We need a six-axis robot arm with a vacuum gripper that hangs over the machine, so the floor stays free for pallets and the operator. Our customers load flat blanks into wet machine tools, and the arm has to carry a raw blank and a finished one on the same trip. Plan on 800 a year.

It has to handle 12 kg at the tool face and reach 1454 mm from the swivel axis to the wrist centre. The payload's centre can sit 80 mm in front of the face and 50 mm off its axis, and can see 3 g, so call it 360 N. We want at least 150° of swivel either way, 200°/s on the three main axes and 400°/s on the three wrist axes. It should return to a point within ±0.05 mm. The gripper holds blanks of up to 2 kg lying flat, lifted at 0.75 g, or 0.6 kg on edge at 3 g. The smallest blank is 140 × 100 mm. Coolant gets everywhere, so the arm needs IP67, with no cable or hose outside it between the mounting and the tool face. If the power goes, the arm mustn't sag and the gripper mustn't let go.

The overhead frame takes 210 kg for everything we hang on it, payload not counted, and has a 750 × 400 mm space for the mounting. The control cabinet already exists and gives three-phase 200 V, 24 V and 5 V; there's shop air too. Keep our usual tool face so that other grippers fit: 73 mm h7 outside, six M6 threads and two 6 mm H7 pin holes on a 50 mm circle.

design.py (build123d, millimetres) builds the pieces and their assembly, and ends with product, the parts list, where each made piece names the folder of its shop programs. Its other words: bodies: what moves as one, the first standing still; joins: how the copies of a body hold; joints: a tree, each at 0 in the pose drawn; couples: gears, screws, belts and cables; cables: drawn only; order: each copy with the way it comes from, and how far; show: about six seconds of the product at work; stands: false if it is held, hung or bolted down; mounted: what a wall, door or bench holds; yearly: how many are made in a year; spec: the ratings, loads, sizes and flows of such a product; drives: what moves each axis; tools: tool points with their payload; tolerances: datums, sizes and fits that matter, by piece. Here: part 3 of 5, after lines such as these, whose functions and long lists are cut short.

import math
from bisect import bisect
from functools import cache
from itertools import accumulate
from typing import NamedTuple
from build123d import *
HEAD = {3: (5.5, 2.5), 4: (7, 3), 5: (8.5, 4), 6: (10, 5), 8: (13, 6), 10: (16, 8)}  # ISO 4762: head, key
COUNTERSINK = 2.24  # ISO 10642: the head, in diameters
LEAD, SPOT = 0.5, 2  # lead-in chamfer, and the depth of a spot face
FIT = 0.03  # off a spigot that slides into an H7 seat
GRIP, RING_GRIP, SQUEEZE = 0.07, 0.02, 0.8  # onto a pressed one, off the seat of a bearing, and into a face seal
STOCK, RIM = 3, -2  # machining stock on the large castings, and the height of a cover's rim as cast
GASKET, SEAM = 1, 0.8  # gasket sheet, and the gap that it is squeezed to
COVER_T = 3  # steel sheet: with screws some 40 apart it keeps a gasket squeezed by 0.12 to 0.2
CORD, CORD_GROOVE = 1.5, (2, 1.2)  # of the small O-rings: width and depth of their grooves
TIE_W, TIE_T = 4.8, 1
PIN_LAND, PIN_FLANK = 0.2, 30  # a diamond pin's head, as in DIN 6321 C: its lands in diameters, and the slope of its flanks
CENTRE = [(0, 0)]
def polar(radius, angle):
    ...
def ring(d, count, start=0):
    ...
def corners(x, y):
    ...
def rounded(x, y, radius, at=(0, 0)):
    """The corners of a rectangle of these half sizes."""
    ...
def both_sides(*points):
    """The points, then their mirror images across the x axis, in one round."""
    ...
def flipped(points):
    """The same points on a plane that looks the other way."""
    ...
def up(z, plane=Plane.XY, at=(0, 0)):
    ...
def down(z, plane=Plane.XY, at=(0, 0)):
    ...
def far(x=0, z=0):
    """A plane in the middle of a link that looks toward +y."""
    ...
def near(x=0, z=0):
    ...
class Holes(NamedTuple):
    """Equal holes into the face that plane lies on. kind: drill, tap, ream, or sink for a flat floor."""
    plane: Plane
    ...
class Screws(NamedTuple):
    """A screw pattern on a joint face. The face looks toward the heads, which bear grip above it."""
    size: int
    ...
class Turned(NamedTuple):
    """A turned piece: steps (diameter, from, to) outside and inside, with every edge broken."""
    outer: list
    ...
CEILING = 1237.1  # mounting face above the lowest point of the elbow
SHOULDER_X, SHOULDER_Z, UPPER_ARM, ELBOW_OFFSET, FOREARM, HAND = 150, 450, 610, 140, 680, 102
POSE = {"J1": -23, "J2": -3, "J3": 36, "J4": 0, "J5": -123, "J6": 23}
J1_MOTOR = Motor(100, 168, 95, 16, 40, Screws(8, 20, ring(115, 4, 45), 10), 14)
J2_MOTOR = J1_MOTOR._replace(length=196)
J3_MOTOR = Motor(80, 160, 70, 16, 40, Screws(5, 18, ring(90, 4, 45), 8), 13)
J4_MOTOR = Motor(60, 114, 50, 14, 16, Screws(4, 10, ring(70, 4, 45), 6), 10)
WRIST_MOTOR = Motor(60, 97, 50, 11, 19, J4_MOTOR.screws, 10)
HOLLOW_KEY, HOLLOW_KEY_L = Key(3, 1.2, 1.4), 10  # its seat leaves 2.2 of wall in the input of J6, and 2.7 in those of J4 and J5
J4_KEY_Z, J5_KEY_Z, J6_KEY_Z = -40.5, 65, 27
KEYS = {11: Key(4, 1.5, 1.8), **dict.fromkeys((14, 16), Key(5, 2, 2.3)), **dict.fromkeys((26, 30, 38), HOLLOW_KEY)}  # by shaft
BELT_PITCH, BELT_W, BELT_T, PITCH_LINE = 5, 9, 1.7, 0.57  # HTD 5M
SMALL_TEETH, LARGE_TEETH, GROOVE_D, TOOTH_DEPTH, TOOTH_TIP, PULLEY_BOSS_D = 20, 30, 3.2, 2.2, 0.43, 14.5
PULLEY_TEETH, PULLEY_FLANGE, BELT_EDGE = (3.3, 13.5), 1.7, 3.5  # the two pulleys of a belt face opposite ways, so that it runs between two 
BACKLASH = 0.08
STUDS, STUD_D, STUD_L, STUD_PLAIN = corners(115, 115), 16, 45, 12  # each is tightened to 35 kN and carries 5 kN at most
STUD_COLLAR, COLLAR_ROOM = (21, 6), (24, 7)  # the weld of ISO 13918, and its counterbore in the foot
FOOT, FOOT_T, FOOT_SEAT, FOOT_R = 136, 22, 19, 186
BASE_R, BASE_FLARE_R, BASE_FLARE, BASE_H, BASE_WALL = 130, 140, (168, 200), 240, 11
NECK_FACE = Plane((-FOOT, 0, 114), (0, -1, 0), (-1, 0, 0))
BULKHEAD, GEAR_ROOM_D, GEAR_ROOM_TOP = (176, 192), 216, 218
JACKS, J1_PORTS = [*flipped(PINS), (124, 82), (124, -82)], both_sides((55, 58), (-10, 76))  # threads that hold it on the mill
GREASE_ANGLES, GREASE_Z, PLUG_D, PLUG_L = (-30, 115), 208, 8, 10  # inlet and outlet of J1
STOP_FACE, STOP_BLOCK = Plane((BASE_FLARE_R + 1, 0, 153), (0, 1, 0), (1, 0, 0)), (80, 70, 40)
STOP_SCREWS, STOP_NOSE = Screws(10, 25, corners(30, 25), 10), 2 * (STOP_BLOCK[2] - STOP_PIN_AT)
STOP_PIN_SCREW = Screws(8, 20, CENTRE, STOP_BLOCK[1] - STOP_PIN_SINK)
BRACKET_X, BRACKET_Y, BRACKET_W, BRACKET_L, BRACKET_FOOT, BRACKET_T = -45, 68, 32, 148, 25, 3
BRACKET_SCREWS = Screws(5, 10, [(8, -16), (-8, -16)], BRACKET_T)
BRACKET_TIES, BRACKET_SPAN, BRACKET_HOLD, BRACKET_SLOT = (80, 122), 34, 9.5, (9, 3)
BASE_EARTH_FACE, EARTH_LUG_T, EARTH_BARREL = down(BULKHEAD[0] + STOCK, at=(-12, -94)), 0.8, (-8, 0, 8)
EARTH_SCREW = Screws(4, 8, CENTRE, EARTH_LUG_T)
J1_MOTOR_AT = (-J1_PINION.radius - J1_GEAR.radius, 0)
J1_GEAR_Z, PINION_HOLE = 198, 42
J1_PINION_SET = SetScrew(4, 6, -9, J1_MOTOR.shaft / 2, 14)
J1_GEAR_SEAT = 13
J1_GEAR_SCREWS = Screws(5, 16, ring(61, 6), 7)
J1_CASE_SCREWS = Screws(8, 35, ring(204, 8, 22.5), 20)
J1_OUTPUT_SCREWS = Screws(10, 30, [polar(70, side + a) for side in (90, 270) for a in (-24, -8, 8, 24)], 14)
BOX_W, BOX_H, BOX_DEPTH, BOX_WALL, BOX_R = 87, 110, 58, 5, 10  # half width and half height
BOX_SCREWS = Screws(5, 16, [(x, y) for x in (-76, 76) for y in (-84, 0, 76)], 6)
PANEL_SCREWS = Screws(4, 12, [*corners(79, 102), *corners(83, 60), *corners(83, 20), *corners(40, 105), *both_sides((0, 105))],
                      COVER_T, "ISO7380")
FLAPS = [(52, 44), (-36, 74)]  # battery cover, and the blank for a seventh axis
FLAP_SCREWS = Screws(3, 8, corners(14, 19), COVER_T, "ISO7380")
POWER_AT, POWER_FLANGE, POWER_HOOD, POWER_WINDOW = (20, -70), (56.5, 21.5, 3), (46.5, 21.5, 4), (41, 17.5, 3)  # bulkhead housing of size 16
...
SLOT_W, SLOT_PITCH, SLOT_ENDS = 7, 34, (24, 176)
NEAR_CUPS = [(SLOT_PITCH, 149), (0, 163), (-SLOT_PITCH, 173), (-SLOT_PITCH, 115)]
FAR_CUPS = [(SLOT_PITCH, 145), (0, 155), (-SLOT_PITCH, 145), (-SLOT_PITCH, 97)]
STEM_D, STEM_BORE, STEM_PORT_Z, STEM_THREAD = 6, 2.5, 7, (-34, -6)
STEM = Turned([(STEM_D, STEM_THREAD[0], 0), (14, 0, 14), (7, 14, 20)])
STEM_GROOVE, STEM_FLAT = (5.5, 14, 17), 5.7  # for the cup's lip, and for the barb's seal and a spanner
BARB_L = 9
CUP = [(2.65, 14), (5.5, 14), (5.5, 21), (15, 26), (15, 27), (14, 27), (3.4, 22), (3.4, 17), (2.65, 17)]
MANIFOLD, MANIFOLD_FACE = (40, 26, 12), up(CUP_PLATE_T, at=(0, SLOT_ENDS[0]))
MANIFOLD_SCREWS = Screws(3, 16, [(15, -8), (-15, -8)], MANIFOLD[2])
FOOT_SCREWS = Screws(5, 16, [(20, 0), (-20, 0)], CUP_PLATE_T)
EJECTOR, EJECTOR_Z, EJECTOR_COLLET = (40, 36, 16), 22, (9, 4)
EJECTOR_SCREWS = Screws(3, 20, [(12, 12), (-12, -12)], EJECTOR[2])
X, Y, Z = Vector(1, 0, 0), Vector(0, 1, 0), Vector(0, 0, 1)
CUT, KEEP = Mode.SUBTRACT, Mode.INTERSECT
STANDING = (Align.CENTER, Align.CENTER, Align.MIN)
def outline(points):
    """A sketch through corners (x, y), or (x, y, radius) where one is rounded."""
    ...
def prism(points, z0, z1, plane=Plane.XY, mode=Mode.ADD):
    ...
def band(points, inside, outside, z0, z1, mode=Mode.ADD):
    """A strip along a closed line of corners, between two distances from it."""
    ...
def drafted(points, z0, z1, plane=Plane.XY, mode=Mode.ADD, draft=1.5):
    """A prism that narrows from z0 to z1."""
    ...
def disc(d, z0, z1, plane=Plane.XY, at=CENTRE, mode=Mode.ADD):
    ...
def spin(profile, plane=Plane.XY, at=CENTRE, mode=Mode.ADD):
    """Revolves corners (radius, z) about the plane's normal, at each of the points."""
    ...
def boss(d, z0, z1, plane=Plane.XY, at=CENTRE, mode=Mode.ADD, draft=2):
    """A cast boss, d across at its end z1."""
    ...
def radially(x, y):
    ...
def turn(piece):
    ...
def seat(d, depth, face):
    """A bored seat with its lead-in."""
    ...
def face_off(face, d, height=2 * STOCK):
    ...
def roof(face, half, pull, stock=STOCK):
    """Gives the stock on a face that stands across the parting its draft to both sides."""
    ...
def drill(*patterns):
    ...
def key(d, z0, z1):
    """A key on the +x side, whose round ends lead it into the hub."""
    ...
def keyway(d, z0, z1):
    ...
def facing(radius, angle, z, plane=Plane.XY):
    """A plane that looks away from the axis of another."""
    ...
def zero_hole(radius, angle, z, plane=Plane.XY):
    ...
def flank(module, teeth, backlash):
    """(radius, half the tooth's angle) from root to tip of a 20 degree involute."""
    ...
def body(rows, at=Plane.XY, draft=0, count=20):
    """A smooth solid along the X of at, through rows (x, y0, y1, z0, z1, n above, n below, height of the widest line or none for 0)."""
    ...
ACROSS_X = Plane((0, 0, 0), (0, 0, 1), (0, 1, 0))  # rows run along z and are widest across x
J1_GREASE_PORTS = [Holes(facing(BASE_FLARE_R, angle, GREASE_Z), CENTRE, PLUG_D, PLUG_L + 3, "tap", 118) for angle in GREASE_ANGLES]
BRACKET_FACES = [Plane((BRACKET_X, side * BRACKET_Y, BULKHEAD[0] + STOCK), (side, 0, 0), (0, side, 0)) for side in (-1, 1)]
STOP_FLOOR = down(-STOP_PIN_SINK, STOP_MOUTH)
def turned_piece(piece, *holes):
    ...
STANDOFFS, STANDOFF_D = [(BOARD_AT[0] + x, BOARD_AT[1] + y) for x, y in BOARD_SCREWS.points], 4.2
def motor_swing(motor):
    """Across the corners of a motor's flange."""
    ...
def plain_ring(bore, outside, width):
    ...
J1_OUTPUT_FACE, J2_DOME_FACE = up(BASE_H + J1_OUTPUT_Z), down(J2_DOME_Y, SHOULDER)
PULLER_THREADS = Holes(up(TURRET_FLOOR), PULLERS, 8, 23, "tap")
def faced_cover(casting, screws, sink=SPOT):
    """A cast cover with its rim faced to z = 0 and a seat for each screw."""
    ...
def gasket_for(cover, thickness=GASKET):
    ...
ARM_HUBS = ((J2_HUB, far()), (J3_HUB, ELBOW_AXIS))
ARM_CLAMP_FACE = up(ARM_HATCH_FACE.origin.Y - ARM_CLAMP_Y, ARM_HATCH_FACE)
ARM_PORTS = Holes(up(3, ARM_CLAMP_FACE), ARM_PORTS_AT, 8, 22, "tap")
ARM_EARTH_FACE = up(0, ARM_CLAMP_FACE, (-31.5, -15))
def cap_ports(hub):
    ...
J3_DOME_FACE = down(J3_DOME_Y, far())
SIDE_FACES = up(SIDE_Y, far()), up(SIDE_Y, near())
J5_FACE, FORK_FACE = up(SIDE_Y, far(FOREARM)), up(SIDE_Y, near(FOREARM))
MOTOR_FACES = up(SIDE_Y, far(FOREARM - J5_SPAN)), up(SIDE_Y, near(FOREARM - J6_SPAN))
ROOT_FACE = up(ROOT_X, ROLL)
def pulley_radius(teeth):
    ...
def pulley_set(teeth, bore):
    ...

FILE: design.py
def grooved_tube(piece, groove):
    d, z0, z1 = groove
    turn(piece)
    spin([(d / 2, z0), (d, z0), (d, z1), (d / 2, z1)], mode=CUT)


def make_j5_tube():
    with BuildPart() as tube:
        grooved_tube(J5_TUBE, J5_TUBE_GROOVE)
    return tube.part


def make_fork_bush():
    return turned_piece(FORK_BUSH, J5_CASE_SCREWS.passages(up(SIDE_Y)))


# ---------------------------------------------------------------- wrist

J5_OUTPUT_FACE, CARTRIDGE_FACE = down(J5_OUTPUT_Y, far()), up(WRIST_SIDE, near())
WRIST_SIDE_HOLES = [J5_OUTPUT_SCREWS.seats(STOCK, J5_OUTPUT_FACE), J5_OUTPUT_SCREWS.passages(J5_OUTPUT_FACE), CARTRIDGE_SCREWS.threads(CARTRIDGE_FACE)]
WRIST_PORTS = [Holes(facing(WRIST_ROWS[0][2], angle, WRIST_PORT_Z), CENTRE, WRIST_PORT_D, 10, "tap") for angle in (0, 180)]
WRIST_ZEROS, FLANGE_ZERO = [zero_hole(WRIST_ROWS[0][2], 180, 0), zero_hole(40.5, 90, WRIST_NOSE - 5)], zero_hole(FLANGE.outer[0][0] / 2, 90, -15.5)
UNION_SEAT = down(WRIST_BACK + UNION_BOX_SCREWS.grip)
UNION_SIDE = up(UNION_BOX[1] + UNION_BOX_AT[1] - FIT, far())
UNION_SIDE_T = UNION_SIDE.origin.Y - UNION_ROOM[1]
UNION_BOX_HOLES = [UNION_BOX_SCREWS.passages(UNION_SEAT), UNION_SCREWS.threads(down(WRIST_BACK), UNION_BOX_SCREWS.grip)]
UNION_PORTS = [Holes(facing(UNION_FLAT, angle, UNION_PORT_Z), CENTRE, 5, 4, "tap") for angle in (0, 180)]
FLANGE_HOLES = [FLANGE_SCREWS.seats(6, up(J6_OUTPUT_Z - HAND)), FLANGE_SCREWS.passages(up(J6_OUTPUT_Z - HAND)),
                Holes(Plane.XY, TOOL_SCREWS.points, 6, 8, "tap"), Holes(Plane.XY, TOOL_PINS, TOOL_PIN_D, 6, "ream")]


def union_box(grown=0):
    """The corners of the mouth that the union housing slides into, or of a line so far outside it."""
    return rounded(*(size + grown for size in UNION_BOX), UNION_BOX_AT)


def union_rim(grown=0):
    return rounded(*(size + grown for size in UNION_RIM))


@cache
def wrist_casting():
    with BuildPart() as skin:
        add(body(WRIST_ROWS, ACROSS_X, draft=1, count=12))
        for face in (down(WRIST_BACK), up(WRIST_NOSE)):
            roof(face, WRIST_SIDE, Y, 2)
        for side in (far(), near()):
            boss(WRIST_DRUM, 20, WRIST_SIDE + 2, side)
    with BuildPart() as room:
        prism(union_box(-SPOT), WRIST_BACK - 24, WRIST_LEDGE)
        prism(WRIST_ROOM, WRIST_LEDGE, 30)
        loft([up(30) * outline(WRIST_ROOM), up(42) * outline(rounded(30, 24, 20))], ruled=True)
        disc(J6_PILOT - 4, 38, WRIST_NOSE + 24)
        boss(CARTRIDGE_PILOT - 6, 20, WRIST_SIDE + 16, near())
    return skin.part, room.part


def make_wrist_housing():
    skin, room = wrist_casting()
    with BuildPart() as wrist:
        add(skin)
        add(room, mode=CUT)
        for face in (down(WRIST_BACK), up(WRIST_NOSE), CARTRIDGE_FACE, up(WRIST_SIDE, far())):
            face_off(face, 130)
        seat(J6_PILOT, 10, up(WRIST_NOSE))
        seat(CARTRIDGE_PILOT, 14, CARTRIDGE_FACE)
        seat(J5_OUTPUT_D, WRIST_SIDE - J5_OUTPUT_Y, up(WRIST_SIDE, far()))
        seat(J5_NOSE_D + 1, 7, down(0, J5_OUTPUT_FACE))
        disc(BEVEL_ROOM_D, BEVEL_ROOM_Z, WRIST_NOSE, mode=CUT)
        prism(union_rim(), WRIST_BACK, UNION_SEAT.origin.Z, mode=CUT)
        prism(union_box(), WRIST_BACK, WRIST_LEDGE, mode=CUT)
        extrude(up(UNION_SEAT.origin.Z) * outline(union_box(LEAD)), LEAD, Z, taper=45, mode=CUT)
        drill(UNION_BOX_SCREWS.threads(UNION_SEAT))
        drill(*WRIST_SIDE_HOLES, J6_CASE_SCREWS.threads(up(WRIST_NOSE)), WRIST_CAP_SCREWS.threads(down(WRIST_BACK)), *WRIST_PORTS, *WRIST_ZEROS)
    return wrist.part


@cache
def wrist_cap_casting():
    crown = body(WRIST_CAP_ROWS, ACROSS_X, count=10)
    with BuildPart() as skin:
        add(crown)
        with BuildPart(mode=CUT):
            for side in (1, -1):
                drafted(rounded(60, 15, 2, (0, side * (WRIST_CAP_BAND + 15))), 15, CREASE_FOOT, draft=10)
            add(Pos(0, 0, -CREASE_STEP) * crown, mode=CUT)
    return skin.part, body(WRIST_CAP_ROOM, ACROSS_X, count=8)


@cache
def make_wrist_cap():
    return faced_cover(wrist_cap_casting(), WRIST_CAP_SCREWS, WRIST_CAP_SINK)


def make_wrist_gasket():
    return gasket_for(make_wrist_cap())


def make_bevel_cartridge():
    return turned_piece(CARTRIDGE, CARTRIDGE_SCREWS.passages(up(WRIST_SIDE)))


BEVEL_KEY = KEYS[WRIST_MOTOR.shaft]
KEYSEAT_FLOOR = Plane((WRIST_MOTOR.shaft / 2 + BEVEL_KEY.proud - BEVEL_KEY.width, 0, 0), Z, X)
BEVEL_END_THREADS = [END_SCREW.threads(face) for face in (down(BEVEL_SHAFT.outer[0][1]), up(BEVEL_SHAFT.outer[-1][2]))]


def make_bevel_shaft():
    with BuildPart() as shaft:
        turn(BEVEL_SHAFT)
        with BuildSketch(KEYSEAT_FLOOR):
            for z0, z1 in BEVEL_KEYSEATS:
                with Locations(((z0 + z1) / 2, 0)):
                    SlotOverall(z1 - z0, BEVEL_KEY.width)
        extrude(amount=BEVEL_KEY.width, mode=CUT)
        drill(*BEVEL_END_THREADS)
    return shaft.part


def make_union_housing():
    (width, depth), (floor, top) = CORD_GROOVE, UNION_ROOF
    with BuildPart() as housing:
        prism(union_rim(-0.2), WRIST_BACK, UNION_SEAT.origin.Z)
        prism(union_box(-FIT), WRIST_BACK, top)
        chamfer(housing.edges().group_by(Axis.Z)[-1], LEAD)
        band(union_box(), -depth, 1, UNION_GROOVE_Z - width / 2, UNION_GROOVE_Z + width / 2, CUT)
        prism(rounded(*UNION_ROOM), WRIST_BACK, floor, mode=CUT)
        seat(UNION_PILOT[0], UNION_PILOT[1] + LEAD, down(WRIST_BACK))
        seat(*UNION_SEAL[1:], up(top))
        disc(TUBE_SEAT, floor, top, mode=CUT)
        seat(TUBE_SEAT, UNION_SIDE_T + 1, UNION_SIDE)
        drill(*UNION_BOX_HOLES)
    return housing.part


def make_tool_flange():
    return turned_piece(FLANGE, *FLANGE_HOLES, FLANGE_ZERO)


def make_j6_tube():
    width, end = DRIVE_NOTCH
    with BuildPart() as tube:
        grooved_tube(J6_TUBE, J6_TUBE_GROOVE)
        Box(TUBE_SEAT, width, end, align=STANDING, mode=CUT)
    return tube.part


# ---------------------------------------------------------------- vacuum tool

TOOL_PLATE_HOLES = [TOOL_SCREWS.seats(TOOL_T - TOOL_SCREWS.grip), TOOL_SCREWS.passages(), Holes(up(TOOL_T), TOOL_PINS[:1], TOOL_PIN_D, TOOL_T + 0.5, "ream")]
TOOL_PIN_SLOT = (TOOL_PIN_D / 2 + 0.5, (TOOL_PIN_D + FIT) / 2, 2.5)  # half sizes and radius; the second pin only clocks the plate
LEG_HOLES = [holes for y in (LEG_Y, -LEG_Y) for face in [down(TOOL_T, at=(0, y))]
             for holes in (LEG_SCREWS.seats(TOOL_T - LEG_SCREWS.grip, face), LEG_SCREWS.passages(face))]
EJECTOR_FACE = up(TOOL_T / 2, near(0, EJECTOR_Z))
STEM_HOLES = [Holes(up(20), CENTRE, STEM_BORE, 14), Holes(up(STEM_FLAT, near(0, STEM_PORT_Z)), CENTRE, 5, 5, "tap")]
LEG_PASSAGE = Holes(EJECTOR_FACE, CENTRE, 10, TOOL_T + 0.5)  # for the far plate's hose


def make_tool_plate():
    with BuildPart() as plate:
        with BuildSketch():
            Rectangle(TOOL_W, TOOL_L)
            Circle(HOSE_HOLE / 2, mode=CUT)
        extrude(amount=TOOL_T)
        prism(rounded(*TOOL_PIN_SLOT, TOOL_PINS[1]), 0, TOOL_T, mode=CUT)
        drill(*TOOL_PLATE_HOLES, *LEG_HOLES)
    return plate.part


def leg_holes(length):
    return [LEG_SCREWS.threads(down(0)), FOOT_SCREWS.threads(up(length)), EJECTOR_SCREWS.threads(EJECTOR_FACE), *[LEG_PASSAGE] * (length == SHORT_LEG)]


def leg(length):
    with BuildPart() as bar:
        Box(TOOL_W, TOOL_T, length, align=STANDING)
        drill(*leg_holes(length))
    return bar.part


def make_long_leg():
    return leg(LONG_LEG)


def make_short_leg():
    return leg(SHORT_LEG)


CUP_PLATE_PLAN = rounded(CUP_PLATE_W / 2, CUP_PLATE_L / 2, CUP_PLATE_R, (0, (CUP_PLATE_L - TOOL_T) / 2))
CUP_PLATE_HOLES = [FOOT_SCREWS.passages(), MANIFOLD_SCREWS.threads(MANIFOLD_FACE)]


def cup_plate_blank():
    with BuildPart() as plate:
        with BuildSketch():
            add(outline(CUP_PLATE_PLAN))
            with Locations((0, sum(SLOT_ENDS) / 2)), GridLocations(SLOT_PITCH, 0, 3, 1):
                SlotCenterToCenter(SLOT_ENDS[1] - SLOT_ENDS[0], SLOT_W, rotation=90, mode=CUT)
        extrude(amount=CUP_PLATE_T)
    return plate.part


def make_cup_plate():
    with BuildPart() as plate:
        add(cup_plate_blank())
        drill(*CUP_PLATE_HOLES)
    return plate.part


def make_cup_stem():
    d, z0, z1 = STEM_GROOVE
    with BuildPart() as stem:
        turn(STEM)
        spin([(d / 2, z0), (d, z0), (d, z1), (d / 2, z1)], mode=CUT)
        face_off(STEM_HOLES[1].plane, 20)
        drill(*STEM_HOLES)
    return stem.part


# ---------------------------------------------------------------- bought parts


def hexagon(across_flats):
    return ring(across_flats / math.cos(math.radians(30)), 6)


@cache
def make_screw(standard, size, length):
    r, (head, key_size) = size / 2, HEAD[size]
    shank = [(0, -length), (r - 0.4, -length), (r, 0.4 - length), (r, 0)]
    with BuildPart() as screw:
        if standard == "ISO4762":
            top = size
            spin([*shank, (head / 2, 0), (head / 2, 0.9 * top), (0.45 * head, top), (0, top)])
        elif standard == "ISO7380":
            top, key_size = 0.55 * size, key_size - 0.5
            spin([*shank, (0.95 * size, 0), (0.95 * size, 0.35 * top), (0.45 * size, top), (0, top)])
        elif standard == "ISO10642":
            top, key_size = 0, key_size - 0.5
            spin([*shank[:-1], (r, r - COUNTERSINK * r), (COUNTERSINK * r, 0), (0, 0)])
        else:
            top, key_size = 0, size / 2
            spin([*shank, (0, 0)])
        prism(hexagon(key_size), top - 0.45 * size, top, mode=CUT)
    return screw.part


def make_nut(size, across_flats, height):
    with BuildPart() as nut:
        prism(hexagon(across_flats), 0, height)
        disc(size, 0, height, mode=CUT)
    return nut.part


@cache
def make_ring(bore, outside, width, edge=0.3):
    """A washer, a shaft seal or one ring of a bearing."""
    return turned_piece(Turned([(outside, 0, width)], [(bore, 0, width)], edge))


def bearing_rings(bore, outside, width):
    race = bore + 0.32 * (outside - bore)
    return make_ring(bore, race, width), make_ring(race + 0.1, outside, width)


def make_pin(d, length):
    return turned_piece(Turned([(d + RING_GRIP, 0, length)], [], 0.6))


def make_locating_pin(d, length, shank):
    """The shank is pressed into one piece, and the head slides into the other."""
    return turned_piece(Turned([(d + RING_GRIP, 0, shank - 1), (d - 1, shank - 1, shank), (d - FIT, shank, length)], [], 0.6))


def make_diamond_pin(d, length, shank):
    """Its head is relieved along x, and bears on two lands."""
    x = PIN_LAND * d / 2
    y = math.sqrt((d / 2) ** 2 - x ** 2)
    tip = x + y * math.tan(math.radians(PIN_FLANK))
    with BuildPart() as pin:
        add(make_locating_pin(d, length, shank))
        with BuildSketch(up(shank)):
            Circle(d)
            Polygon(*both_sides((tip, 0), (x, y), (-x, y), (-tip, 0)), align=None, mode=CUT)
        extrude(amount=length - shank, mode=CUT)
    return pin.part


def make_stud():
    return turned_piece(Turned([(STUD_COLLAR[0], 0, STUD_COLLAR[1]), (STUD_D, STUD_COLLAR[1], STUD_L)]))


def make_key(size, length):
    with BuildPart() as bar:
        with BuildSketch():
            SlotOverall(length, size.width)
        extrude(amount=size.width)
    return bar.part


@cache
def make_o_ring(bore, cord=CORD):
    with BuildPart() as o_ring:
        Torus((bore + cord) / 2, cord / 2)
    return o_ring.part


def make_cord(points, d):
    """An O-ring that lies along a line of corners."""
    path = outline(points).outer_wire()
    with BuildPart() as cord:
        with BuildSketch(Plane(path @ 0, z_dir=path % 0)):
            Circle(d / 2)
        sweep(path=path)
    return cord.part


def make_hose_seal():
    _, z0, z1 = HOSE_SEAL.outer[0]
    return turned_piece(HOSE_SEAL, Holes(up(z1), HOSES_AT, HOSE_D, z1 - z0), Holes(up(z1), LEADS_AT, SWITCH_LEAD_D, z1 - z0))


def face_seal(hub):
    return make_ring(hub.seal_seat + 0.1, hub.seal_seat + 2 * GROOVE_W, GROOVE_DEPTH + HUB_GAP + SQUEEZE)


def hub_liner(hub):
    return make_ring(hub.bore - 2 * LINER_T, hub.bore - FIT, LINER_W, 0.1)


def motor_plugs(motor):
    """The mouths of the power and the encoder plug, and the way that both face."""
    y, rear = (motor.frame + motor.plug) / 2, motor.encoder - motor.length
    if motor is WRIST_MOTOR:
        return (-10, y, rear + 30), (-10, y, rear + 12), (-1, 0, 0)
    way = 1 if motor in (J2_MOTOR, J3_MOTOR) else -1
    z = rear + 24 if way > 0 else -40
    return (-motor.plug / 2 - 1, y, z), (motor.plug / 2 + 1, y, z), (0, 0, way)


@cache
def make_stator(motor):
    half, (*plugs, way) = motor.frame / 2, motor_plugs(motor)
    with BuildPart() as stator:
        prism(corners(half, half), -motor.screws.grip, 0)
        disc(motor_swing(motor), -motor.screws.grip, 0, mode=KEEP)
        prism(ring(motor.frame / math.cos(math.pi / 8), 8, 22.5), motor.encoder - motor.length, -motor.screws.grip)
        spin([(0, -motor.length), (0.36 * motor.frame, -motor.length, 6), (0.36 * motor.frame, -motor.encoder), (0, -motor.encoder)])
        disc(motor.spigot - FIT, 0, 2)
        for mouth in plugs:
            prism(rounded(motor.plug / 2 + 0.5, motor.plug / 2, 2, (-0.5, 0)), -20, 0, Plane(mouth, (0, 1, 0), way))
        disc(motor.shaft + 0.05, -0.6 * motor.length, 2, mode=CUT)
        drill(motor.screws.passages(down(0)))
    return stator.part


@cache
def make_rotor(motor):
    with BuildPart() as rotor:
        turn(Turned([(motor.shaft - FIT, 0.1 - 0.6 * motor.length, motor.reach)]))
        key(motor.shaft, 5, motor.reach - 1)
    return rotor.part


def input_shaft(piece, z0, z1):
    """A reducer's input, with a key between these distances from its first end."""
    d, z, _ = piece.outer[0]
    with BuildPart() as shaft:
        turn(piece)
        key(round(d), z + z0, z + z1)
    return shaft.part


def hollow_key_floor(piece, z):
    """The floor of the keyseat in a hollow input, at the middle of its key."""
    return Plane((round(piece.outer[0][0]) / 2 + HOLLOW_KEY.proud - HOLLOW_KEY.width, 0, z), Z, X)


def hollow_input(piece, z):
    with BuildPart() as shaft:
        turn(piece)
        with Locations(hollow_key_floor(piece, z)):
            add(make_key(HOLLOW_KEY, HOLLOW_KEY_L + 0.1), mode=CUT)
    return shaft.part


def hub_reducer(hub, reducer):
    """Case, carrier and input gear of the J2 or J3 reducer."""
    face = down(hub.neck_end - hub.seat)
    return (turned_piece(reducer.case, hub.case_screws.passages(), hub.cap_screws.threads(up(hub.case_screws.grip))),
            turned_piece(reducer.output, hub.neck_screws.threads(face), Holes(face, [hub.pin], NECK_PIN[0], NECK_PIN[1] / 2 + 1)),
            input_shaft(reducer.input, 1, 26))


def make_belt(span, motor_teeth, driven_teeth):
    """From the motor's axis to the driven one on +x."""
    small, large = pulley_radius(motor_teeth), pulley_radius(driven_teeth)
    angle = 90 + math.degrees(math.asin((large - small) / span))
    with BuildPart() as belt:
        with BuildSketch():
            for extra, mode in ((BELT_T, Mode.ADD), (0, CUT)):
                (ax, ay), (bx, by) = polar(small + extra, angle), polar(large + extra, angle)
                with BuildLine():
                    ThreePointArc((ax, ay), (-small - extra, 0), (ax, -ay))
                    Line((ax, -ay), (span + bx, -by))
                    ThreePointArc((span + bx, -by), (span + large + extra, 0), (span + bx, by))
                    Line((span + bx, by), (ax, ay))
                make_face(mode=mode)
        extrude(amount=BELT_W, dir=(0, 0, 1))
    return belt.part


def make_bevel(bore, hub, hub_end, holes):
    """A mitre gear with the tip of its cones at the origin."""
    gear, cone = BEVEL, math.pi / 4
    reach = gear.radius / math.sin(cone)
    side, toe = flank(gear.module, gear.teeth / math.cos(cone), BACKLASH), 1 - gear.width / reach
    back = Plane((0, 0, reach / math.cos(cone)), (math.cos(cone), 0, -math.sin(cone)), (math.sin(cone), 0, math.cos(cone)))
    tooth = both_sides(*[polar(r, a) for r, a in [(side[0][0] - 0.5, side[0][1]), side[-5], side[-3], side[-1]]])
    root = back.from_local_coords((side[0][0], 0, 0.3))
    with BuildPart() as wheel:
        one = loft([Plane(back.origin * k, back.x_dir, back.z_dir) * outline([(x * k, y * k) for x, y in tooth]) for k in (toe, 1)], True, mode=Mode.PRIVATE)
        front = root * (toe - 0.02)
        spin([(bore / 2, front.Z), (front.X, front.Z), (root.X, root.Z), (root.X, root.Z + 1.5), (hub, root.Z + 1.5), (hub, hub_end), (bore / 2, hub_end)])
        with PolarLocations(0, gear.teeth):
            add(one)
        keyway(bore, 0, hub_end)
        drill(holes)
    return wheel.part


def make_power_socket():
    x, y, r = POWER_WINDOW
    with BuildPart() as socket:
        prism(rounded(x - 1, y - 1, r), -SOCKET_DEPTH, 0)
        prism(rounded(*POWER_FLANGE), 0, POWER_SCREWS.grip)
        prism(rounded(*POWER_HOOD), POWER_SCREWS.grip, POWER_H)
        prism(rounded(x - 1, y, r), 12, POWER_H, mode=CUT)
        drill(POWER_SCREWS.passages())
    return socket.part


def make_rotary_union():
    (z0, z1), (pilot, length), (drum, neck, _) = UNION_Z, UNION_PILOT, UNION_ROTOR.outer
    with BuildPart() as stator:
        turn(Turned([(UNION_BODY_D, z0, WRIST_BACK), (pilot - FIT, WRIST_BACK, WRIST_BACK + length), (UNION_BODY_D, WRIST_BACK + length, z1)]))
        prism(rounded(*UNION_FLANGE), 0, UNION_SCREWS.grip, down(WRIST_BACK))
        for d, start, end in (drum, neck):
            disc(d + 0.05, start - 0.05, end + 0.05, mode=CUT)
        for port in UNION_PORTS:
            face_off(port.plane, 10)
        drill(*UNION_PORTS, UNION_SCREWS.passages(down(WRIST_BACK)))
    return stator.part


def make_union_rotor():
    (across_flats, height, nipple, reach), end = ROTOR_BARB, UNION_ROTOR.outer[-1][2]
    with BuildPart() as rotor:
        turn(UNION_ROTOR)
        disc(DRIVE_PIN[0], -DRIVE_PIN[1] / 2, DRIVE_PIN[1] / 2, Plane.YZ, [(0, DRIVE_PIN_Z)])
        for at in HOSES_AT:
            prism(hexagon(across_flats), 0, height, up(end, at=at))
        disc(nipple, end, end + reach, at=HOSES_AT)
        drill(Holes(up(end + reach), HOSES_AT, 1.8, reach))
    return rotor.part


def make_bulkhead(d, outside, inside, bore=0):
    """A socket or air union that is threaded for a nut behind the panel."""
    with BuildPart() as fitting:
        turn(Turned([(d - 2, -inside, -12), (d, -12, 0), (d + 6, 0, 3), (d, 3, outside)]))
        disc(bore or d - 5, -inside if bore else 5, outside, mode=CUT)
    return fitting.part


def make_block(size, *holes):
    with BuildPart() as block:
        prism(rounded(size[0] / 2, size[1] / 2, 2), 0, size[2])
        drill(*holes)
    return block.part


def make_ejector():
    with BuildPart() as ejector:
        add(make_block(EJECTOR, EJECTOR_SCREWS.passages()))
        with Locations(up(EJECTOR[2])):
            add(plain_ring(HOSE_D + 0.1, *EJECTOR_COLLET))
    return ejector.part


def make_manifold():
    return make_block(MANIFOLD, MANIFOLD_SCREWS.passages())


STANDOFF_THREAD = BOARD_SCREWS._replace(points=CENTRE).threads(up(BOARD_LIFT))
GUARD_POST_THREAD = GUARD_SCREWS._replace(points=CENTRE).threads(up(GUARD_LIFT))


def make_standoff():
    return turned_piece(Turned([(STANDOFF_D + GRIP, 0, BOARD_LIFT)], [], 0.1), STANDOFF_THREAD)


def make_post(stud, across_flats, length, *holes):
    with BuildPart() as post:
        prism(hexagon(across_flats), 0, length)
        disc(stud.size, -stud.length, 0)
        drill(*holes)
    return post.part


def make_tie(points):
    with BuildPart() as tie:
        band(points, 0, TIE_T, 0, TIE_W)
    return tie.part

def make_earth_lug():
    x, y, height = EARTH_BARREL
    with BuildPart() as lug:
        prism(rounded(7.5, 4, 3, (x / 2 + 0.5, 0)), 0, EARTH_LUG_T)
        disc(4.5, 0, height, at=[(x, y)])
        drill(EARTH_SCREW.passages())
    return lug.part


def make_harness_clip():
    r = CLIP_BORE / 2 + 1
    with BuildPart() as clip:
        prism(rounded(CLIP_W / 2, 16, 2, (0, 16)), 0, CLIP_SCREW.grip)
        disc(2 * r - 0.2, -CLIP_W / 2, CLIP_W / 2, Plane.YZ, [(0, r)])
        disc(CLIP_BORE, -CLIP_W, CLIP_W, Plane.YZ, [(0, r)], CUT)
        drill(CLIP_SCREW.passages())
    return clip.part


def make_harness_clamp():
    """A closed ring on a foot."""
    with BuildPart() as clamp:
        prism(rounded(CLAMP_TAB + 3.5, 7, 3), 0, CLAMP_SCREWS.grip)
        disc(CLAMP_BORE + 4, -CLAMP_W / 2, CLAMP_W / 2, Plane.YZ, [(0, CLAMP_H)])
        disc(CLAMP_BORE - 0.5, -CLAMP_W, CLAMP_W, Plane.YZ, [(0, CLAMP_H)], CUT)
        drill(CLAMP_SCREWS.passages())
    return clamp.part


def connector_section(inset_by=0):
    return rounded(CONNECTOR[1] - inset_by, CONNECTOR[2] - inset_by, 2, (0, CLAMP_H))


def make_harness_socket():
    x, y = CONNECTOR_SCREWS.points[0]
    with BuildPart() as socket:
        prism(connector_section(), -CONNECTOR[0], 0, Plane.YZ)
        prism(rounded(8, y + 3, 2, (x, 0)), 0, CONNECTOR_SCREWS.grip)
        prism(connector_section(2.5), -CONNECTOR_NOSE, 0, Plane.YZ, CUT)
        drill(CONNECTOR_SCREWS.passages())
    return socket.part


def make_harness_plug():
    with BuildPart() as plug:
        prism(connector_section(), 0, CONNECTOR[0], Plane.YZ)
        prism(connector_section(2.55), -CONNECTOR_NOSE, 0, Plane.YZ)
    return plug.part


def make_barb():
    with BuildPart() as barb:
        turn(Turned([(5, -3.5, 0), (3.2, 0, BARB_L)], [], 0.3))
        prism(hexagon(7), 0, 3)
        disc(1.8, -4, BARB_L, mode=CUT)
    return barb.part


def make_cup():
    with BuildPart() as cup:
        spin(CUP)
    return cup.part


# ---------------------------------------------------------------- where the links stand

ON_BASE = Pos(0, 0, CEILING) * Rot(0, 180, 0)
ON_TURRET = ON_BASE * Rot(0, 0, POSE["J1"])
ON_ARM = ON_TURRET * Pos(SHOULDER_X, 0, SHOULDER_Z) * Rot(0, POSE["J2"], 0)
ON_ELBOW = ON_ARM * Pos(0, 0, UPPER_ARM) * Rot(0, POSE["J3"], 0)
ON_FOREARM = ON_ELBOW * Pos(0, 0, ELBOW_OFFSET) * Rot(POSE["J4"], 0, 0)
ON_WRIST = ON_FOREARM * Pos(FOREARM, 0, 0) * Rot(0, 90 + POSE["J5"], 0)
ON_TOOL = ON_WRIST * Pos(0, 0, HAND) * Rot(0, 0, POSE["J6"])


def on(place, plane=Plane.XY, z=0, at=(0, 0), turn=0):
    """The place of something that stands z above a plane of a link."""
    return place * up(z, plane, at).location * Rot(0, 0, turn)


FLIP = Rot(180, 0, 0)
AT_J1, AT_J1_MOTOR = on(ON_BASE, z=BASE_H), on(ON_BASE, z=BULKHEAD[0], at=J1_MOTOR_AT)
AT_J1_PINION = on(ON_BASE, z=J1_GEAR_Z - 1, at=J1_MOTOR_AT)
AT_BOX = on(ON_BASE, NECK_FACE, SEAM)
AT_PANEL = on(AT_BOX, z=BOX_DEPTH + SEAM)
AT_FLAPS = [on(AT_PANEL, z=COVER_T + SEAM, at=at) for at in FLAPS]
AT_BOARD = on(AT_PANEL, z=COVER_T - BOARD_LIFT, at=BOARD_AT) * FLIP
AT_EARTHS = [on(ON_BASE, BASE_EARTH_FACE), on(AT_PANEL, at=EARTH_AT) * FLIP, on(ON_ARM, ARM_EARTH_FACE, turn=180)]
AT_POWER, AT_BRACKETS = on(AT_PANEL, z=COVER_T, at=POWER_AT), [on(ON_BASE, face) for face in BRACKET_FACES]
AT_BASE_TIES = [on(AT_BRACKETS[side], Plane.YZ, -TIE_W / 2, (BRACKET_TIES[k], (BRACKET_T - BRACKET_HOLD) / 2)) for side, k in ((0, 0), (0, 1), (1, 0))]
AT_STOP = on(ON_BASE, STOP_FACE)
AT_NECKS = on(ON_TURRET, down(J2_HUB.neck_end, SHOULDER)), on(ON_ELBOW, down(J3_HUB.neck_end, far()))
AT_NECK_PINS = [on(neck, z=NECK_PIN[1] / 2, at=hub.pin, turn=radially(*hub.pin)) * FLIP for neck, hub in zip(AT_NECKS, (J2_HUB, J3_HUB))]
AT_LID, AT_CLIP, AT_POST = on(ON_TURRET, z=LID_Z + SEAM), on(ON_TURRET, CLIP_FACE), on(ON_ELBOW, POST_FACE)
AT_J2_MOTOR, AT_J3_MOTOR = on(ON_TURRET, SHOULDER, J2_MOTOR_Y), on(ON_ELBOW, far(), J3_MOTOR_Y, turn=180)
AT_J2_DOME, AT_J3_DOME = on(ON_TURRET, J2_DOME_FACE, SEAM), on(ON_ELBOW, J3_DOME_FACE, SEAM)
AT_J2, AT_J3 = (on(ON_ARM, axis, hub.seat) for hub, axis in ARM_HUBS)
AT_CAP_WASHERS = [on(ON_ARM, axis, hub.seat + hub.case_screws.grip + hub.cap_screws.grip, p) for hub, axis in ARM_HUBS for p in hub.cap_screws.points]
AT_ARM_HATCH = on(ON_ARM, ARM_HATCH_FACE, SEAM)
AT_CONNECTOR, AT_CLAMPS = on(ON_ARM, ARM_CLAMP_FACE), [on(ON_ARM, ARM_CLAMP_FACE, at=at) for at in ARM_CLAMPS]
AT_BACK, AT_NOSE = on(ON_ELBOW, BACK_FACE, SEAM), on(ON_ELBOW, NOSE)
AT_J4_MOTOR = on(AT_NOSE, z=J4_BACK - J4_PLATE_T, at=J4_MOTOR_AT, turn=-90)
AT_J4_MOTOR_PULLEY, AT_J4_PULLEY = on(AT_NOSE, z=J4_BELT_Z - BELT_EDGE, at=J4_MOTOR_AT), on(AT_NOSE, z=J4_BELT_Z + BELT_W + BELT_EDGE) * FLIP
AT_J4_HUB = on(ON_FOREARM, ROLL, NOSE_X)
AT_HATCH = on(ON_FOREARM, HATCH_FACE, SEAM)
AT_SIDES = [on(ON_FOREARM, face, SEAM) for face in SIDE_FACES]
AT_J5_MOTOR, AT_J6_MOTOR = AT_WRIST_MOTORS = [on(ON_FOREARM, face) for face in MOTOR_FACES]
AT_J5, AT_BEVEL = on(ON_FOREARM, far(FOREARM)), on(ON_WRIST, near())
AT_SMALL_PULLEY, AT_J6_INPUT = on(AT_J5_MOTOR, z=PULLEY_Y - SIDE_Y), on(ON_WRIST, turn=180 / BEVEL.teeth)
AT_J5_INPUT, AT_J6_ROTOR = on(AT_J5, turn=-90), on(AT_J6_MOTOR, turn=90)  # their set screws are reached between the belt's strands
AT_LARGE_PULLEYS = [on(AT_J6_ROTOR, z=PULLEY_BACK_Y - SIDE_Y) * FLIP, on(AT_BEVEL, z=PULLEY_Y)]
AT_J5_PULLEY = on(AT_J5_INPUT, z=PULLEY_BACK_Y) * FLIP
AT_INPUT_KEYS = [on(place, hollow_key_floor(reducer.input, z)) for place, reducer, z in (
    (AT_NOSE, J4_REDUCER, J4_KEY_Z), (AT_J5_INPUT, J5_REDUCER, J5_KEY_Z), (AT_J6_INPUT, J6_REDUCER, J6_KEY_Z))]
AT_BEVEL_ENDS = [on(AT_BEVEL, down(PINION_HUB[0])), on(AT_BEVEL, z=PULLEY_Y + PULLEY_TEETH[1])]
AT_GUARD = on(ON_FOREARM, SIDE_FACES[0], GUARD_LIFT)
AT_WRIST_CAP = on(ON_WRIST, down(WRIST_BACK), SEAM)
AT_TUBES = on(ON_WRIST, far()), on(ON_TOOL, z=-HAND)
AT_LEGS = [on(ON_TOOL, z=TOOL_T, turn=turn) * Pos(0, LEG_Y) for turn in (180, 0)]
AT_CUP_PLATES = [on(place, z=length) for place, length in zip(AT_LEGS, (LONG_LEG, SHORT_LEG))]
AT_EJECTORS = [on(place, EJECTOR_FACE) for place in AT_LEGS]
AT_STEMS = [on(plate, z=CUP_PLATE_T, at=at) for plate, cups in zip(AT_CUP_PLATES, (NEAR_CUPS, FAR_CUPS)) for at in cups]
AT_BARBS = [*(on(place, STEM_HOLES[1].plane) for place in AT_STEMS), *(on(ON_WRIST, port.plane) for port in UNION_PORTS)]
AT_MANIFOLDS = [on(place, MANIFOLD_FACE) for place in AT_CUP_PLATES]


def set_screw(screw, place):
    return Screws(screw.size, screw.length, CENTRE, screw.tip + screw.length, "ISO4026"), on(place, far(0, screw.z))


def plugs(points=CENTRE, sunk=0.5, d=PLUG_D, length=PLUG_L):
    return Screws(d, length, points, -sunk, "ISO4026")


# What is fastened: the body that carries the screws, their pattern, and the joint faces that it lies on.
# Cap screws are class 12.9, rust-proofed; on aluminium they are tightened to 230 MPa under head or washer.
# Screws take anaerobic lock, which also seals them, plugs take sealing tape, and every bare flange takes liquid gasket round its screws.
FASTENINGS = {
    "J1 case": ("base", J1_CASE_SCREWS, AT_J1),
    "J1 motor": ("base", J1_MOTOR.screws, AT_J1_MOTOR * FLIP),
    "J1 pinion": ("J1 rotor", *set_screw(J1_PINION_SET, AT_J1_PINION)),
    "J1 gear": ("J1 input", J1_GEAR_SCREWS, on(ON_BASE, down(J1_GEAR_Z + J1_GEAR_SEAT))),
    "J1 plugs": ("base", plugs(flipped(J1_PORTS), 1), on(ON_BASE, down(BULKHEAD[0] + STOCK))),
    "J1 grease": ("base", plugs(), *(on(ON_BASE, port.plane) for port in J1_GREASE_PORTS)),
    "stop": ("base", STOP_SCREWS, AT_STOP),
    "stop pin": ("base", STOP_PIN_SCREW, on(AT_STOP, STOP_FLOOR)),
    "brackets": ("base", BRACKET_SCREWS, *(on(place, far()) for place in AT_BRACKETS)),
    "power socket": ("base", POWER_SCREWS, AT_POWER),
    "earth": ("base", EARTH_SCREW, AT_EARTHS[0]),
    "box": ("base", BOX_SCREWS, AT_BOX),
    "panel": ("base", PANEL_SCREWS, AT_PANEL),
    "panel covers": ("base", FLAP_SCREWS, *AT_FLAPS),
    "board": ("base", BOARD_SCREWS, AT_BOARD),
    "turret": ("turret", J1_OUTPUT_SCREWS, on(ON_TURRET, J1_OUTPUT_FACE)),
    "turret plugs": ("turret", plugs(PULLERS, 1), on(ON_TURRET, PULLER_THREADS.plane)),
    "clip": ("turret", CLIP_SCREW, AT_CLIP),
    "lid": ("turret", LID_SCREWS, AT_LID),
    "J2 case": ("upper arm", J2_HUB.case_screws, AT_J2),
    "J2 carrier": ("turret", J2_HUB.neck_screws, AT_NECKS[0]),
    "J2 motor": ("turret", J2_MOTOR.screws, AT_J2_MOTOR * FLIP),
    "J2 coupling": ("J2 rotor", *set_screw(COUPLING_SET, on(AT_J2_MOTOR, z=COUPLING_Z))),
    "J2 dome": ("turret", J2_DOME_SCREWS, AT_J2_DOME),
    "J2 cap": ("upper arm", J2_HUB.cap_screws, on(AT_J2, z=J2_HUB.case_screws.grip + CAP_WASHER[2])),
    "arm hatch": ("upper arm", ARM_HATCH_SCREWS, AT_ARM_HATCH),
    "arm plugs": ("upper arm", Screws(ARM_PORTS.d, 10, ARM_PORTS_AT, 11.5, "ISO4026"), on(ON_ARM, down(0, ARM_CLAMP_FACE))),
    "clamps": ("upper arm", CLAMP_SCREWS, *AT_CLAMPS),
    "connector": ("upper arm", CONNECTOR_SCREWS, AT_CONNECTOR),
    "arm earth": ("upper arm", EARTH_SCREW, AT_EARTHS[2]),
    "J2 grease": ("upper arm", plugs(cap_ports(J2_HUB).points), on(AT_J2, z=CAP_SEAM + CAP_H)),
    "J3 grease": ("upper arm", plugs(cap_ports(J3_HUB).points), on(AT_J3, z=CAP_SEAM + CAP_H)),
    "J3 case": ("upper arm", J3_HUB.case_screws, AT_J3),
    "J3 carrier": ("elbow", J3_HUB.neck_screws, on(AT_NECKS[1], z=NECK_WASHER[2])),
    "J3 motor": ("elbow", J3_MOTOR.screws, AT_J3_MOTOR * FLIP),
    "J3 coupling": ("J3 rotor", *set_screw(COUPLING_SET, on(AT_J3_MOTOR, z=COUPLING_Z))),
    "J3 dome": ("elbow", J3_DOME_SCREWS, AT_J3_DOME),
    "J3 cap": ("upper arm", J3_HUB.cap_screws, on(AT_J3, z=J3_HUB.case_screws.grip + CAP_WASHER[2])),
    "test plug": ("elbow", Screws(TEST_PORT.d, 8, CENTRE, 1, "ISO4026"), on(ON_ELBOW, TEST_PORT.plane)),
    "elbow cover": ("elbow", BACK_SCREWS, AT_BACK),
    "J4 housing": ("elbow", J4_HOUSING_SCREWS, AT_NOSE),
    "J4 cap": ("elbow", J4_RING_SCREWS, on(AT_NOSE, z=J4_SPLIT)),
    "J4 case": ("elbow", J4_CASE_SCREWS, on(AT_NOSE, z=J4_SEAT)),
    "J4 plate": ("elbow", J4_PLATE_SCREWS, on(AT_NOSE, down(J4_BACK))),
    "J4 motor": ("elbow", J4_MOTOR.screws, AT_J4_MOTOR * FLIP),
    "J4 motor pulley": ("J4 rotor", *set_screw(pulley_set(LARGE_TEETH, J4_MOTOR.shaft), AT_J4_MOTOR_PULLEY)),
    "J4 pulley": ("J4 input", *set_screw(pulley_set(J4_TEETH, J4_INPUT_D), AT_J4_PULLEY)),
    "J4 hub": ("forearm", J4_OUTPUT_SCREWS, on(AT_J4_HUB, z=J4_OUTPUT_Z)),
    "forearm": ("forearm", ROOT_SCREWS, on(ON_FOREARM, ROOT_FACE)),
    "forearm hatch": ("forearm", HATCH_SCREWS, AT_HATCH),
    "valves": ("forearm", VALVE_SCREWS, on(AT_HATCH, z=VALVE_WASHER[2])),
    "guard": ("forearm", GUARD_SCREWS, AT_GUARD),
    "side covers": ("forearm", SIDE_SCREWS, *AT_SIDES),
    "J5 motor": ("forearm", WRIST_MOTOR.screws, AT_J5_MOTOR * FLIP),
    "J6 motor": ("forearm", WRIST_MOTOR.screws, AT_J6_MOTOR * FLIP),
    "motor plates": ("forearm", MOTOR_PLATE_SCREWS, *AT_WRIST_MOTORS),
    "J5 motor pulley": ("J5 rotor", *set_screw(pulley_set(SMALL_TEETH, WRIST_MOTOR.shaft), AT_SMALL_PULLEY)),
    "J6 motor pulley": ("J6 rotor", *set_screw(pulley_set(LARGE_TEETH, WRIST_MOTOR.shaft), AT_LARGE_PULLEYS[0])),
    "J5 pulley": ("J5 input", *set_screw(pulley_set(LARGE_TEETH, J5_INPUT_D), AT_J5_PULLEY)),
    "bevel pulley": ("bevel shaft", *set_screw(pulley_set(LARGE_TEETH, WRIST_MOTOR.shaft), AT_LARGE_PULLEYS[1])),
    "J5 case": ("forearm", J5_CASE_SCREWS, on(ON_FOREARM, J5_FACE)),
    "fork bush": ("forearm", J5_CASE_SCREWS, on(ON_FOREARM, FORK_FACE)),
    "wrist": ("wrist", J5_OUTPUT_SCREWS, on(ON_WRIST, J5_OUTPUT_FACE)),
    "cartridge": ("wrist", CARTRIDGE_SCREWS, on(ON_WRIST, CARTRIDGE_FACE)),
    "wrist cap": ("wrist", WRIST_CAP_SCREWS, AT_WRIST_CAP),
    "union housing": ("wrist", UNION_BOX_SCREWS, on(ON_WRIST, UNION_SEAT)),
    "union": ("wrist", UNION_SCREWS, on(ON_WRIST, down(WRIST_BACK))),
    "wrist grease": ("wrist", plugs(d=WRIST_PORT_D, length=6), *(on(ON_WRIST, port.plane) for port in WRIST_PORTS)),
    "bevel pinion": ("bevel shaft", END_SCREW, AT_BEVEL_ENDS[0]),
    "bevel shaft": ("bevel shaft", END_SCREW, AT_BEVEL_ENDS[1]),
    "bevel gear": ("J6 input", *set_screw(BEVEL_GEAR_SET, AT_J6_INPUT)),
    "J6 case": ("wrist", J6_CASE_SCREWS, on(ON_WRIST, z=WRIST_NOSE)),
    "flange": ("tool", FLANGE_SCREWS, on(ON_TOOL, z=J6_OUTPUT_Z - HAND)),
    "tool": ("tool", TOOL_SCREWS, ON_TOOL),
    "legs": ("tool", LEG_SCREWS, *(place * FLIP for place in AT_LEGS)),
    "cup plates": ("tool", FOOT_SCREWS, *AT_CUP_PLATES),
    "manifolds": ("tool", MANIFOLD_SCREWS, *AT_MANIFOLDS),
    "ejectors": ("tool", EJECTOR_SCREWS, *AT_EJECTORS),
}
SCREW_NAMES = {"ISO4762": "Cap screw", "ISO7380": "Button screw", "ISO4026": "Set screw", "ISO10642": "Countersunk screw"}


def count_screws():
    """The places of each kind of screw, and the copies that each fastening takes."""
    places, taken = {}, {}
    for what, (_, pattern, *faces) in FASTENINGS.items():
        kind = places.setdefault((pattern.standard, pattern.size, pattern.length), [])
        for face in faces:
            for point in pattern.points:
                kind.append(face * Pos(*point, pattern.grip))
                taken.setdefault(what, []).append(f"{SCREW_NAMES[pattern.standard]} M{pattern.size}x{pattern.length}-{len(kind)}")
    return places, taken


SCREW_PLACES, SCREWS_OF = count_screws()


def screws(*kind):
    return [place * make_screw(*kind) for place in SCREW_PLACES[kind]]


# ---------------------------------------------------------------- harness

# A line is a bunch of loose, greased, fine-stranded single cores in a braided sleeve. The cores are 1 to 2.4 mm across, and roll at 12 diameters or more.
LINES = {"J1": 9, "J2": 9, "J3": 9, "J4": 7, "J5": 6, "J6": 6, "user": 6, "air": 8, "spare": 6, "exhaust": 6, "bond": 3, **{f"E{k}": 3 for k in range(1, 7)}}
OUTER_LINES = [line for line in LINES if line not in ("J1", "E1", "J2", "E2", "bond")]
LINE_FINISH = {"J": "black rubber", "u": "black rubber", "E": "green plastic", "b": "#9acd32 plastic"}
# Where each line lies in the bundle, and in the round bundle that passes J4.
BUNDLE = {"J2": (-11.5, -6.3), "J4": (-6.9, 0.4), "J5": (-6.5, 7.1), "air": (-2.8, -6.6), "spare": (0, 0.8), "exhaust": (0, 7.1),
          "J3": (6, -7), "J6": (6.5, 0.8), "user": (6.5, 7.1), "bond": (1.2, -11),
          "E2": (-11, 4.3), "E3": (8, 11.5), "E4": (-8, 11.5), "E5": (3.25, 10.5), "E6": (-3.25, 10.5)}
ROUND = {"air": (0, 0), **dict(zip(("user", "spare", "J6", "J5", "exhaust"), ring(14.6, 5, -90))), "E5": polar(9.6, 162), "E6": polar(9.6, 18)}
BEND_R = 36
ROLLED = {J2_HUB: -66, J3_HUB: 412}


def spot(place, point):
    return (place * Pos(*point)).position


def heading(place, way):
    return (spot(place, way) - place.position).normalized()


def mark(link, place, point, way):
    return [link, [round(v, 2) for v in spot(place, point)], [round(v, 4) for v in heading(place, way)]]


def lay(link, place, radius, *points):
    """Marks along straight runs between the points, with a bend at each corner."""
    points = [Vector(p) for p in points]
    ways = [(b - a).normalized() for a, b in zip(points, points[1:])]
    marks = [(points[0], ways[0])]
    for corner, before, after in zip(points[1:], ways, ways[1:]):
        half = math.radians(before.get_angle(after)) / 2
        crown = corner + (after - before).normalized() * radius * (1 / math.cos(half) - 1)
        marks += [(corner - before * radius * math.tan(half), before), (crown, before + after), (corner + after * radius * math.tan(half), after)]
    return [mark(link, place, *m) for m in (*marks, (points[-1], ways[-1]))]


def rolling_loop(hub, centre, arm_angle, link, place):
    """Stations (link, place, point, way, a, b) of the bundle: in by the slot, round the neck, back, and out into the upper arm."""
    r, hand, first = hub.loop_r, hub.hand, hub.face + 13
    leave = math.degrees(math.asin(BEND_R / (r + BEND_R)))
    back, out = (math.radians(hand * (angle - hub.slot)) * r for angle in (ROLLED[hub], arm_angle + hand * leave))
    flat_way = [(link, BEND_R - polar(BEND_R, a)[0], first - BEND_R + polar(BEND_R, a)[1], 90 - a) for a in (0, 30, 60)]
    flat_way += [(link, BEND_R + (back - BEND_R) * k / 6, first, 0) for k in range(6)]
    flat_way += [(link, back + polar(hub.bend, a)[1], first + hub.bend - polar(hub.bend, a)[0], a) for a in (0, 45, 90, 135)]
    flat_way += [("upper arm", back + (out - back) * k / 7, first + 2 * hub.bend, 180) for k in range(8)]
    stations, axis = [], Vector(0, 1, 0)
    for owner, run, y, slope in flat_way:
        z, x = polar(1, hub.slot + hand * math.degrees(run / r))
        radial, onward, (c, s) = Vector(x, 0, z), Vector(z, 0, -x) * hand, polar(1, slope)
        stations.append((owner, place, Vector(centre) + radial * r + axis * y, onward * c + axis * s, radial, axis * c - onward * s))
    *_, point, way, radial, across = stations[-1]
    for c, s in (polar(1, (90 - leave) * k) for k in (0.5, 1)):
        stations.append(("upper arm", place, point + (way * s + radial * (1 - c)) * BEND_R, way * c + radial * s, radial * c - way * s, across))
    return stations


def station(link, place, point, way, a, hand=1):
    way = Vector(way).normalized()
    a = (Vector(a) - way * way.dot(Vector(a))).normalized()
    return link, place, Vector(point), way, a, way.cross(a) * hand


THROUGH_J1 = [station("base", ON_BASE, (0, 0, 178), (0, 0, 1), (0, 1, 0)),
              *(station("turret", ON_TURRET, point, way, (0, 1, 0)) for point, way in (
                  ((0, 0, 294), (0, 0, 1)), ((10.5, 0, 319.5), (1, 0, 1)), ((36, 0, 330), (1, 0, 0)), ((58, -2, 330), (1, -0.12, 0))))]
TO_ARM = [station("turret", ON_TURRET, (82, -5, 338.5), (0.77, -0.12, 0.64), (0, 1, 0)),
          station("turret", ON_TURRET, (111.4, -9, 364.4), (0.77, 0, 0.64), (0.41, 0.77, -0.49)),
          station("turret", ON_TURRET, (130.9, 1.5, 380.7), (0.54, 0.71, 0.45), (0, 0.54, -0.84)),
          *rolling_loop(J2_HUB, (SHOULDER_X, 0, SHOULDER_Z), POSE["J2"], "turret", ON_TURRET),
          station("upper arm", ON_ARM, (0, ARM_CLAMP_Y - CLAMP_H, 218), (0, 0, 1), (-1, 0, 0))]
TO_ELBOW = [station("upper arm", ON_ARM, (0, ARM_CLAMP_Y - CLAMP_H, 326), (0, 0, 1), (-1, 0, 0)),
            *((*s[:3], -s[3], *s[4:]) for s in rolling_loop(J3_HUB, (0, 0, 0), 180 - POSE["J3"], "elbow", ON_ELBOW)[::-1])]
IN_ELBOW = [station("elbow", ON_ELBOW, *row) for row in (
    ((-40, 19.5, 50.5), (0, -1, 1), (-1.41, 1, 1)), ((-40, 9, 76), (0, 0, 1), (-1, 1, 0)), ((-40, 9, 104), (0, 0, 1), (-1, 1, 0)),
    ((-29.5, 9, 129.5), (1, 0, 1), (-1, 1.41, 1)), ((-4, 9, ELBOW_OFFSET), (1, 0, 0), (0, 1, 1)))]
SOCKET_X = -FOOT - 2 * SEAM - BOX_DEPTH - COVER_T + SOCKET_DEPTH
VALVE_X = HATCH_FACE.origin.X
# Where each line leaves the panel, and the lane (y, z) in which it passes the J1 motor.
STARTS = {"J1": (POWER_AT, -22, -6), "J2": (POWER_AT, 26, -2), "J3": (POWER_AT, 13, 6), "J4": (POWER_AT, 4, 9), "J5": (POWER_AT, -4, 9),
          "J6": (POWER_AT, -11, 10), "bond": (POWER_AT, 36, 13), "user": (USER_AT, 0, 0),
          **{line: (at, 0, 0) for line, at in zip(("air", "spare", "exhaust"), UNIONS)}}

LANES = {line: (side * (BRACKET_Y - 0.3 - LINES[line] / 2), z) for side, heights in (
    (-1, {"J2": 44.6, "J3": 53.8, "J4": 62, "bond": 71.5, "J5": 85.2, "J6": 91.5, "exhaust": 97.8, "spare": 104.1, "air": 111.5}),
    (1, {"user": 86, **{f"E{k}": 122 - 4 * k for k in range(1, 7)}})) for line, z in heights.items()}
BOARD_PLUGS = {"controller": (0, 17), "encoders": (24, 17), "battery": (38, -4)}
BOARD_PLUG_H, BOARD_PLUG_PITCH = 7, 2  # JST PH
VALVE_INLETS = {"air": (0, -18), "spare": (11, -22), "exhaust": (-11, -22), "user": (0, -32)}


def in_bundle(line, stations):
    a, b = BUNDLE[line]
    return [mark(link, place, point + u * a + v * b, way) for link, place, point, way, u, v in stations]


def behind_panel(at, dx=0, dy=0):
    return SOCKET_X, -at[0] - dx, NECK_FACE.origin.Z + at[1] + dy


def on_board(plug, pitches=0):
    x, y = BOARD_PLUGS[plug]
    return spot(ON_BASE.inverse() * AT_BOARD, (x + pitches * BOARD_PLUG_PITCH, y, BOARD_PLUG_H))


def motor_plug(line):
    """Where a power line (J) or an encoder line (E) ends, on the link that carries its motor."""
    link, motor, place = MOTORS["J" + line[1]]
    mouths = motor_plugs(motor)[:2][::-1 if motor is J3_MOTOR else 1]
    return spot(LINKS[link].inverse() * place, mouths[line[0] == "E"])


def into_connector(line, side):
    """The marks between a clamp and the connector's end, on the side of the shoulder (-1) or of the elbow (1)."""
    link, place, point, way, u, v = TO_ARM[-1]
    aside = u * BUNDLE[line][0] + v * BUNDLE[line][1]
    end = Vector(0, point.Y, ARM_CLAMP_FACE.origin.Z + side * CONNECTOR[0])
    run = math.sqrt(20 * LINES[line] * aside.length * (CONNECTOR_SPREAD - 1))
    return [mark(link, place, p, way) for p in (end + aside * CONNECTOR_SPREAD, end + aside + way * side * run)][::side]


def inner_line(line):
    """A line from the panel or the encoder board to its motor or to the connector in the upper arm."""
    r, axis = max(3.2 * LINES[line], 12), line[1]
    start = tuple(on_board("encoders")) if line[0] == "E" else behind_panel(*STARTS[line])
    end, (y, z) = motor_plug(line) if axis.isdigit() else None, LANES.get(line, start[1:])
    jog = [(-170, *start[1:]), (-124, y, z)] if line in LANES else []
    if axis == "1":
        run = [*jog, (end.X, y, z)] if jog else [(-152, y, z), (-152, end.Y, z), (end.X, end.Y, z)]
        return lay("base", ON_BASE, r, start, *run, end)
    a, b = BUNDLE[line]
    way = lay("base", ON_BASE, r, start, *jog, (-b, y, z), (-b, a, z + 50), (-b, a, 178))[:-1] + in_bundle(line, THROUGH_J1)
    if axis == "2":
        return way + lay("turret", ON_TURRET, r, (96, a - 11, 342), (end.X, -24, end.Z - 2), (end.X, -90, end.Z), end)
    way += in_bundle(line, TO_ARM)
    if line == "bond":
        (x, y, z), lug = spot(AT_CONNECTOR.inverse(), way[-1][1]), spot(AT_CONNECTOR.inverse() * AT_EARTHS[2], EARTH_BARREL)
        return way[:-1] + lay("upper arm", AT_CONNECTOR, r, (x, y, z), (lug.X, y, z), lug)
    return way + into_connector(line, -1)


def outer_line(line):
    """A line from the connector in the upper arm to its motor or to the valves."""
    r, axis, b = max(3.2 * LINES[line], 12), line[1], BUNDLE[line][1]
    end = motor_plug(line) if axis.isdigit() else None
    way = into_connector(line, 1) + in_bundle(line, TO_ELBOW)
    if axis == "3":
        return way + lay("elbow", ON_ELBOW, r, (-30, 10 - b / 2, 56 + b / 2), (end.X, -22, 58), (end.X, -80, end.Z), end)
    way += in_bundle(line, IN_ELBOW)
    if axis == "4":
        return way + lay("elbow", ON_ELBOW, r, (24, 14, 123 + b), (56, 38, 97 + b), (85, end.Y, end.Z), end)
    y, z = ROUND[line]
    way.append(mark("elbow", ON_ELBOW, (120, y, ELBOW_OFFSET + z), (1, 0, 0)))
    if axis == "5":
        rest = [(322, -26, z - 12), (385, -26, -36), (475, end.Y, end.Z), end]
    elif axis == "6":
        rest = [(380, end.Y, end.Z), end]
    else:
        rest = [(VALVE_X - 36, *VALVE_INLETS[line]), (VALVE_X - VALVE[0] / 2, *VALVE_INLETS[line])]
    return way + lay("forearm", ON_FOREARM, r, (251, y, z), (270, y, z), *rest)


def union_hose(side):
    """Out of the J5 tube, round the end of the dry room, and onto a barb."""
    x = UNION_ROOM[0] - 3.5
    return [(side * u, y, z) for u, y, z in ((2.3, 24, 0), (2.3, 8, 0), (x, 8, 0), (x, 0, UNION_PORT_Z), (UNION_FLAT + BARB_L, 0, UNION_PORT_Z))]
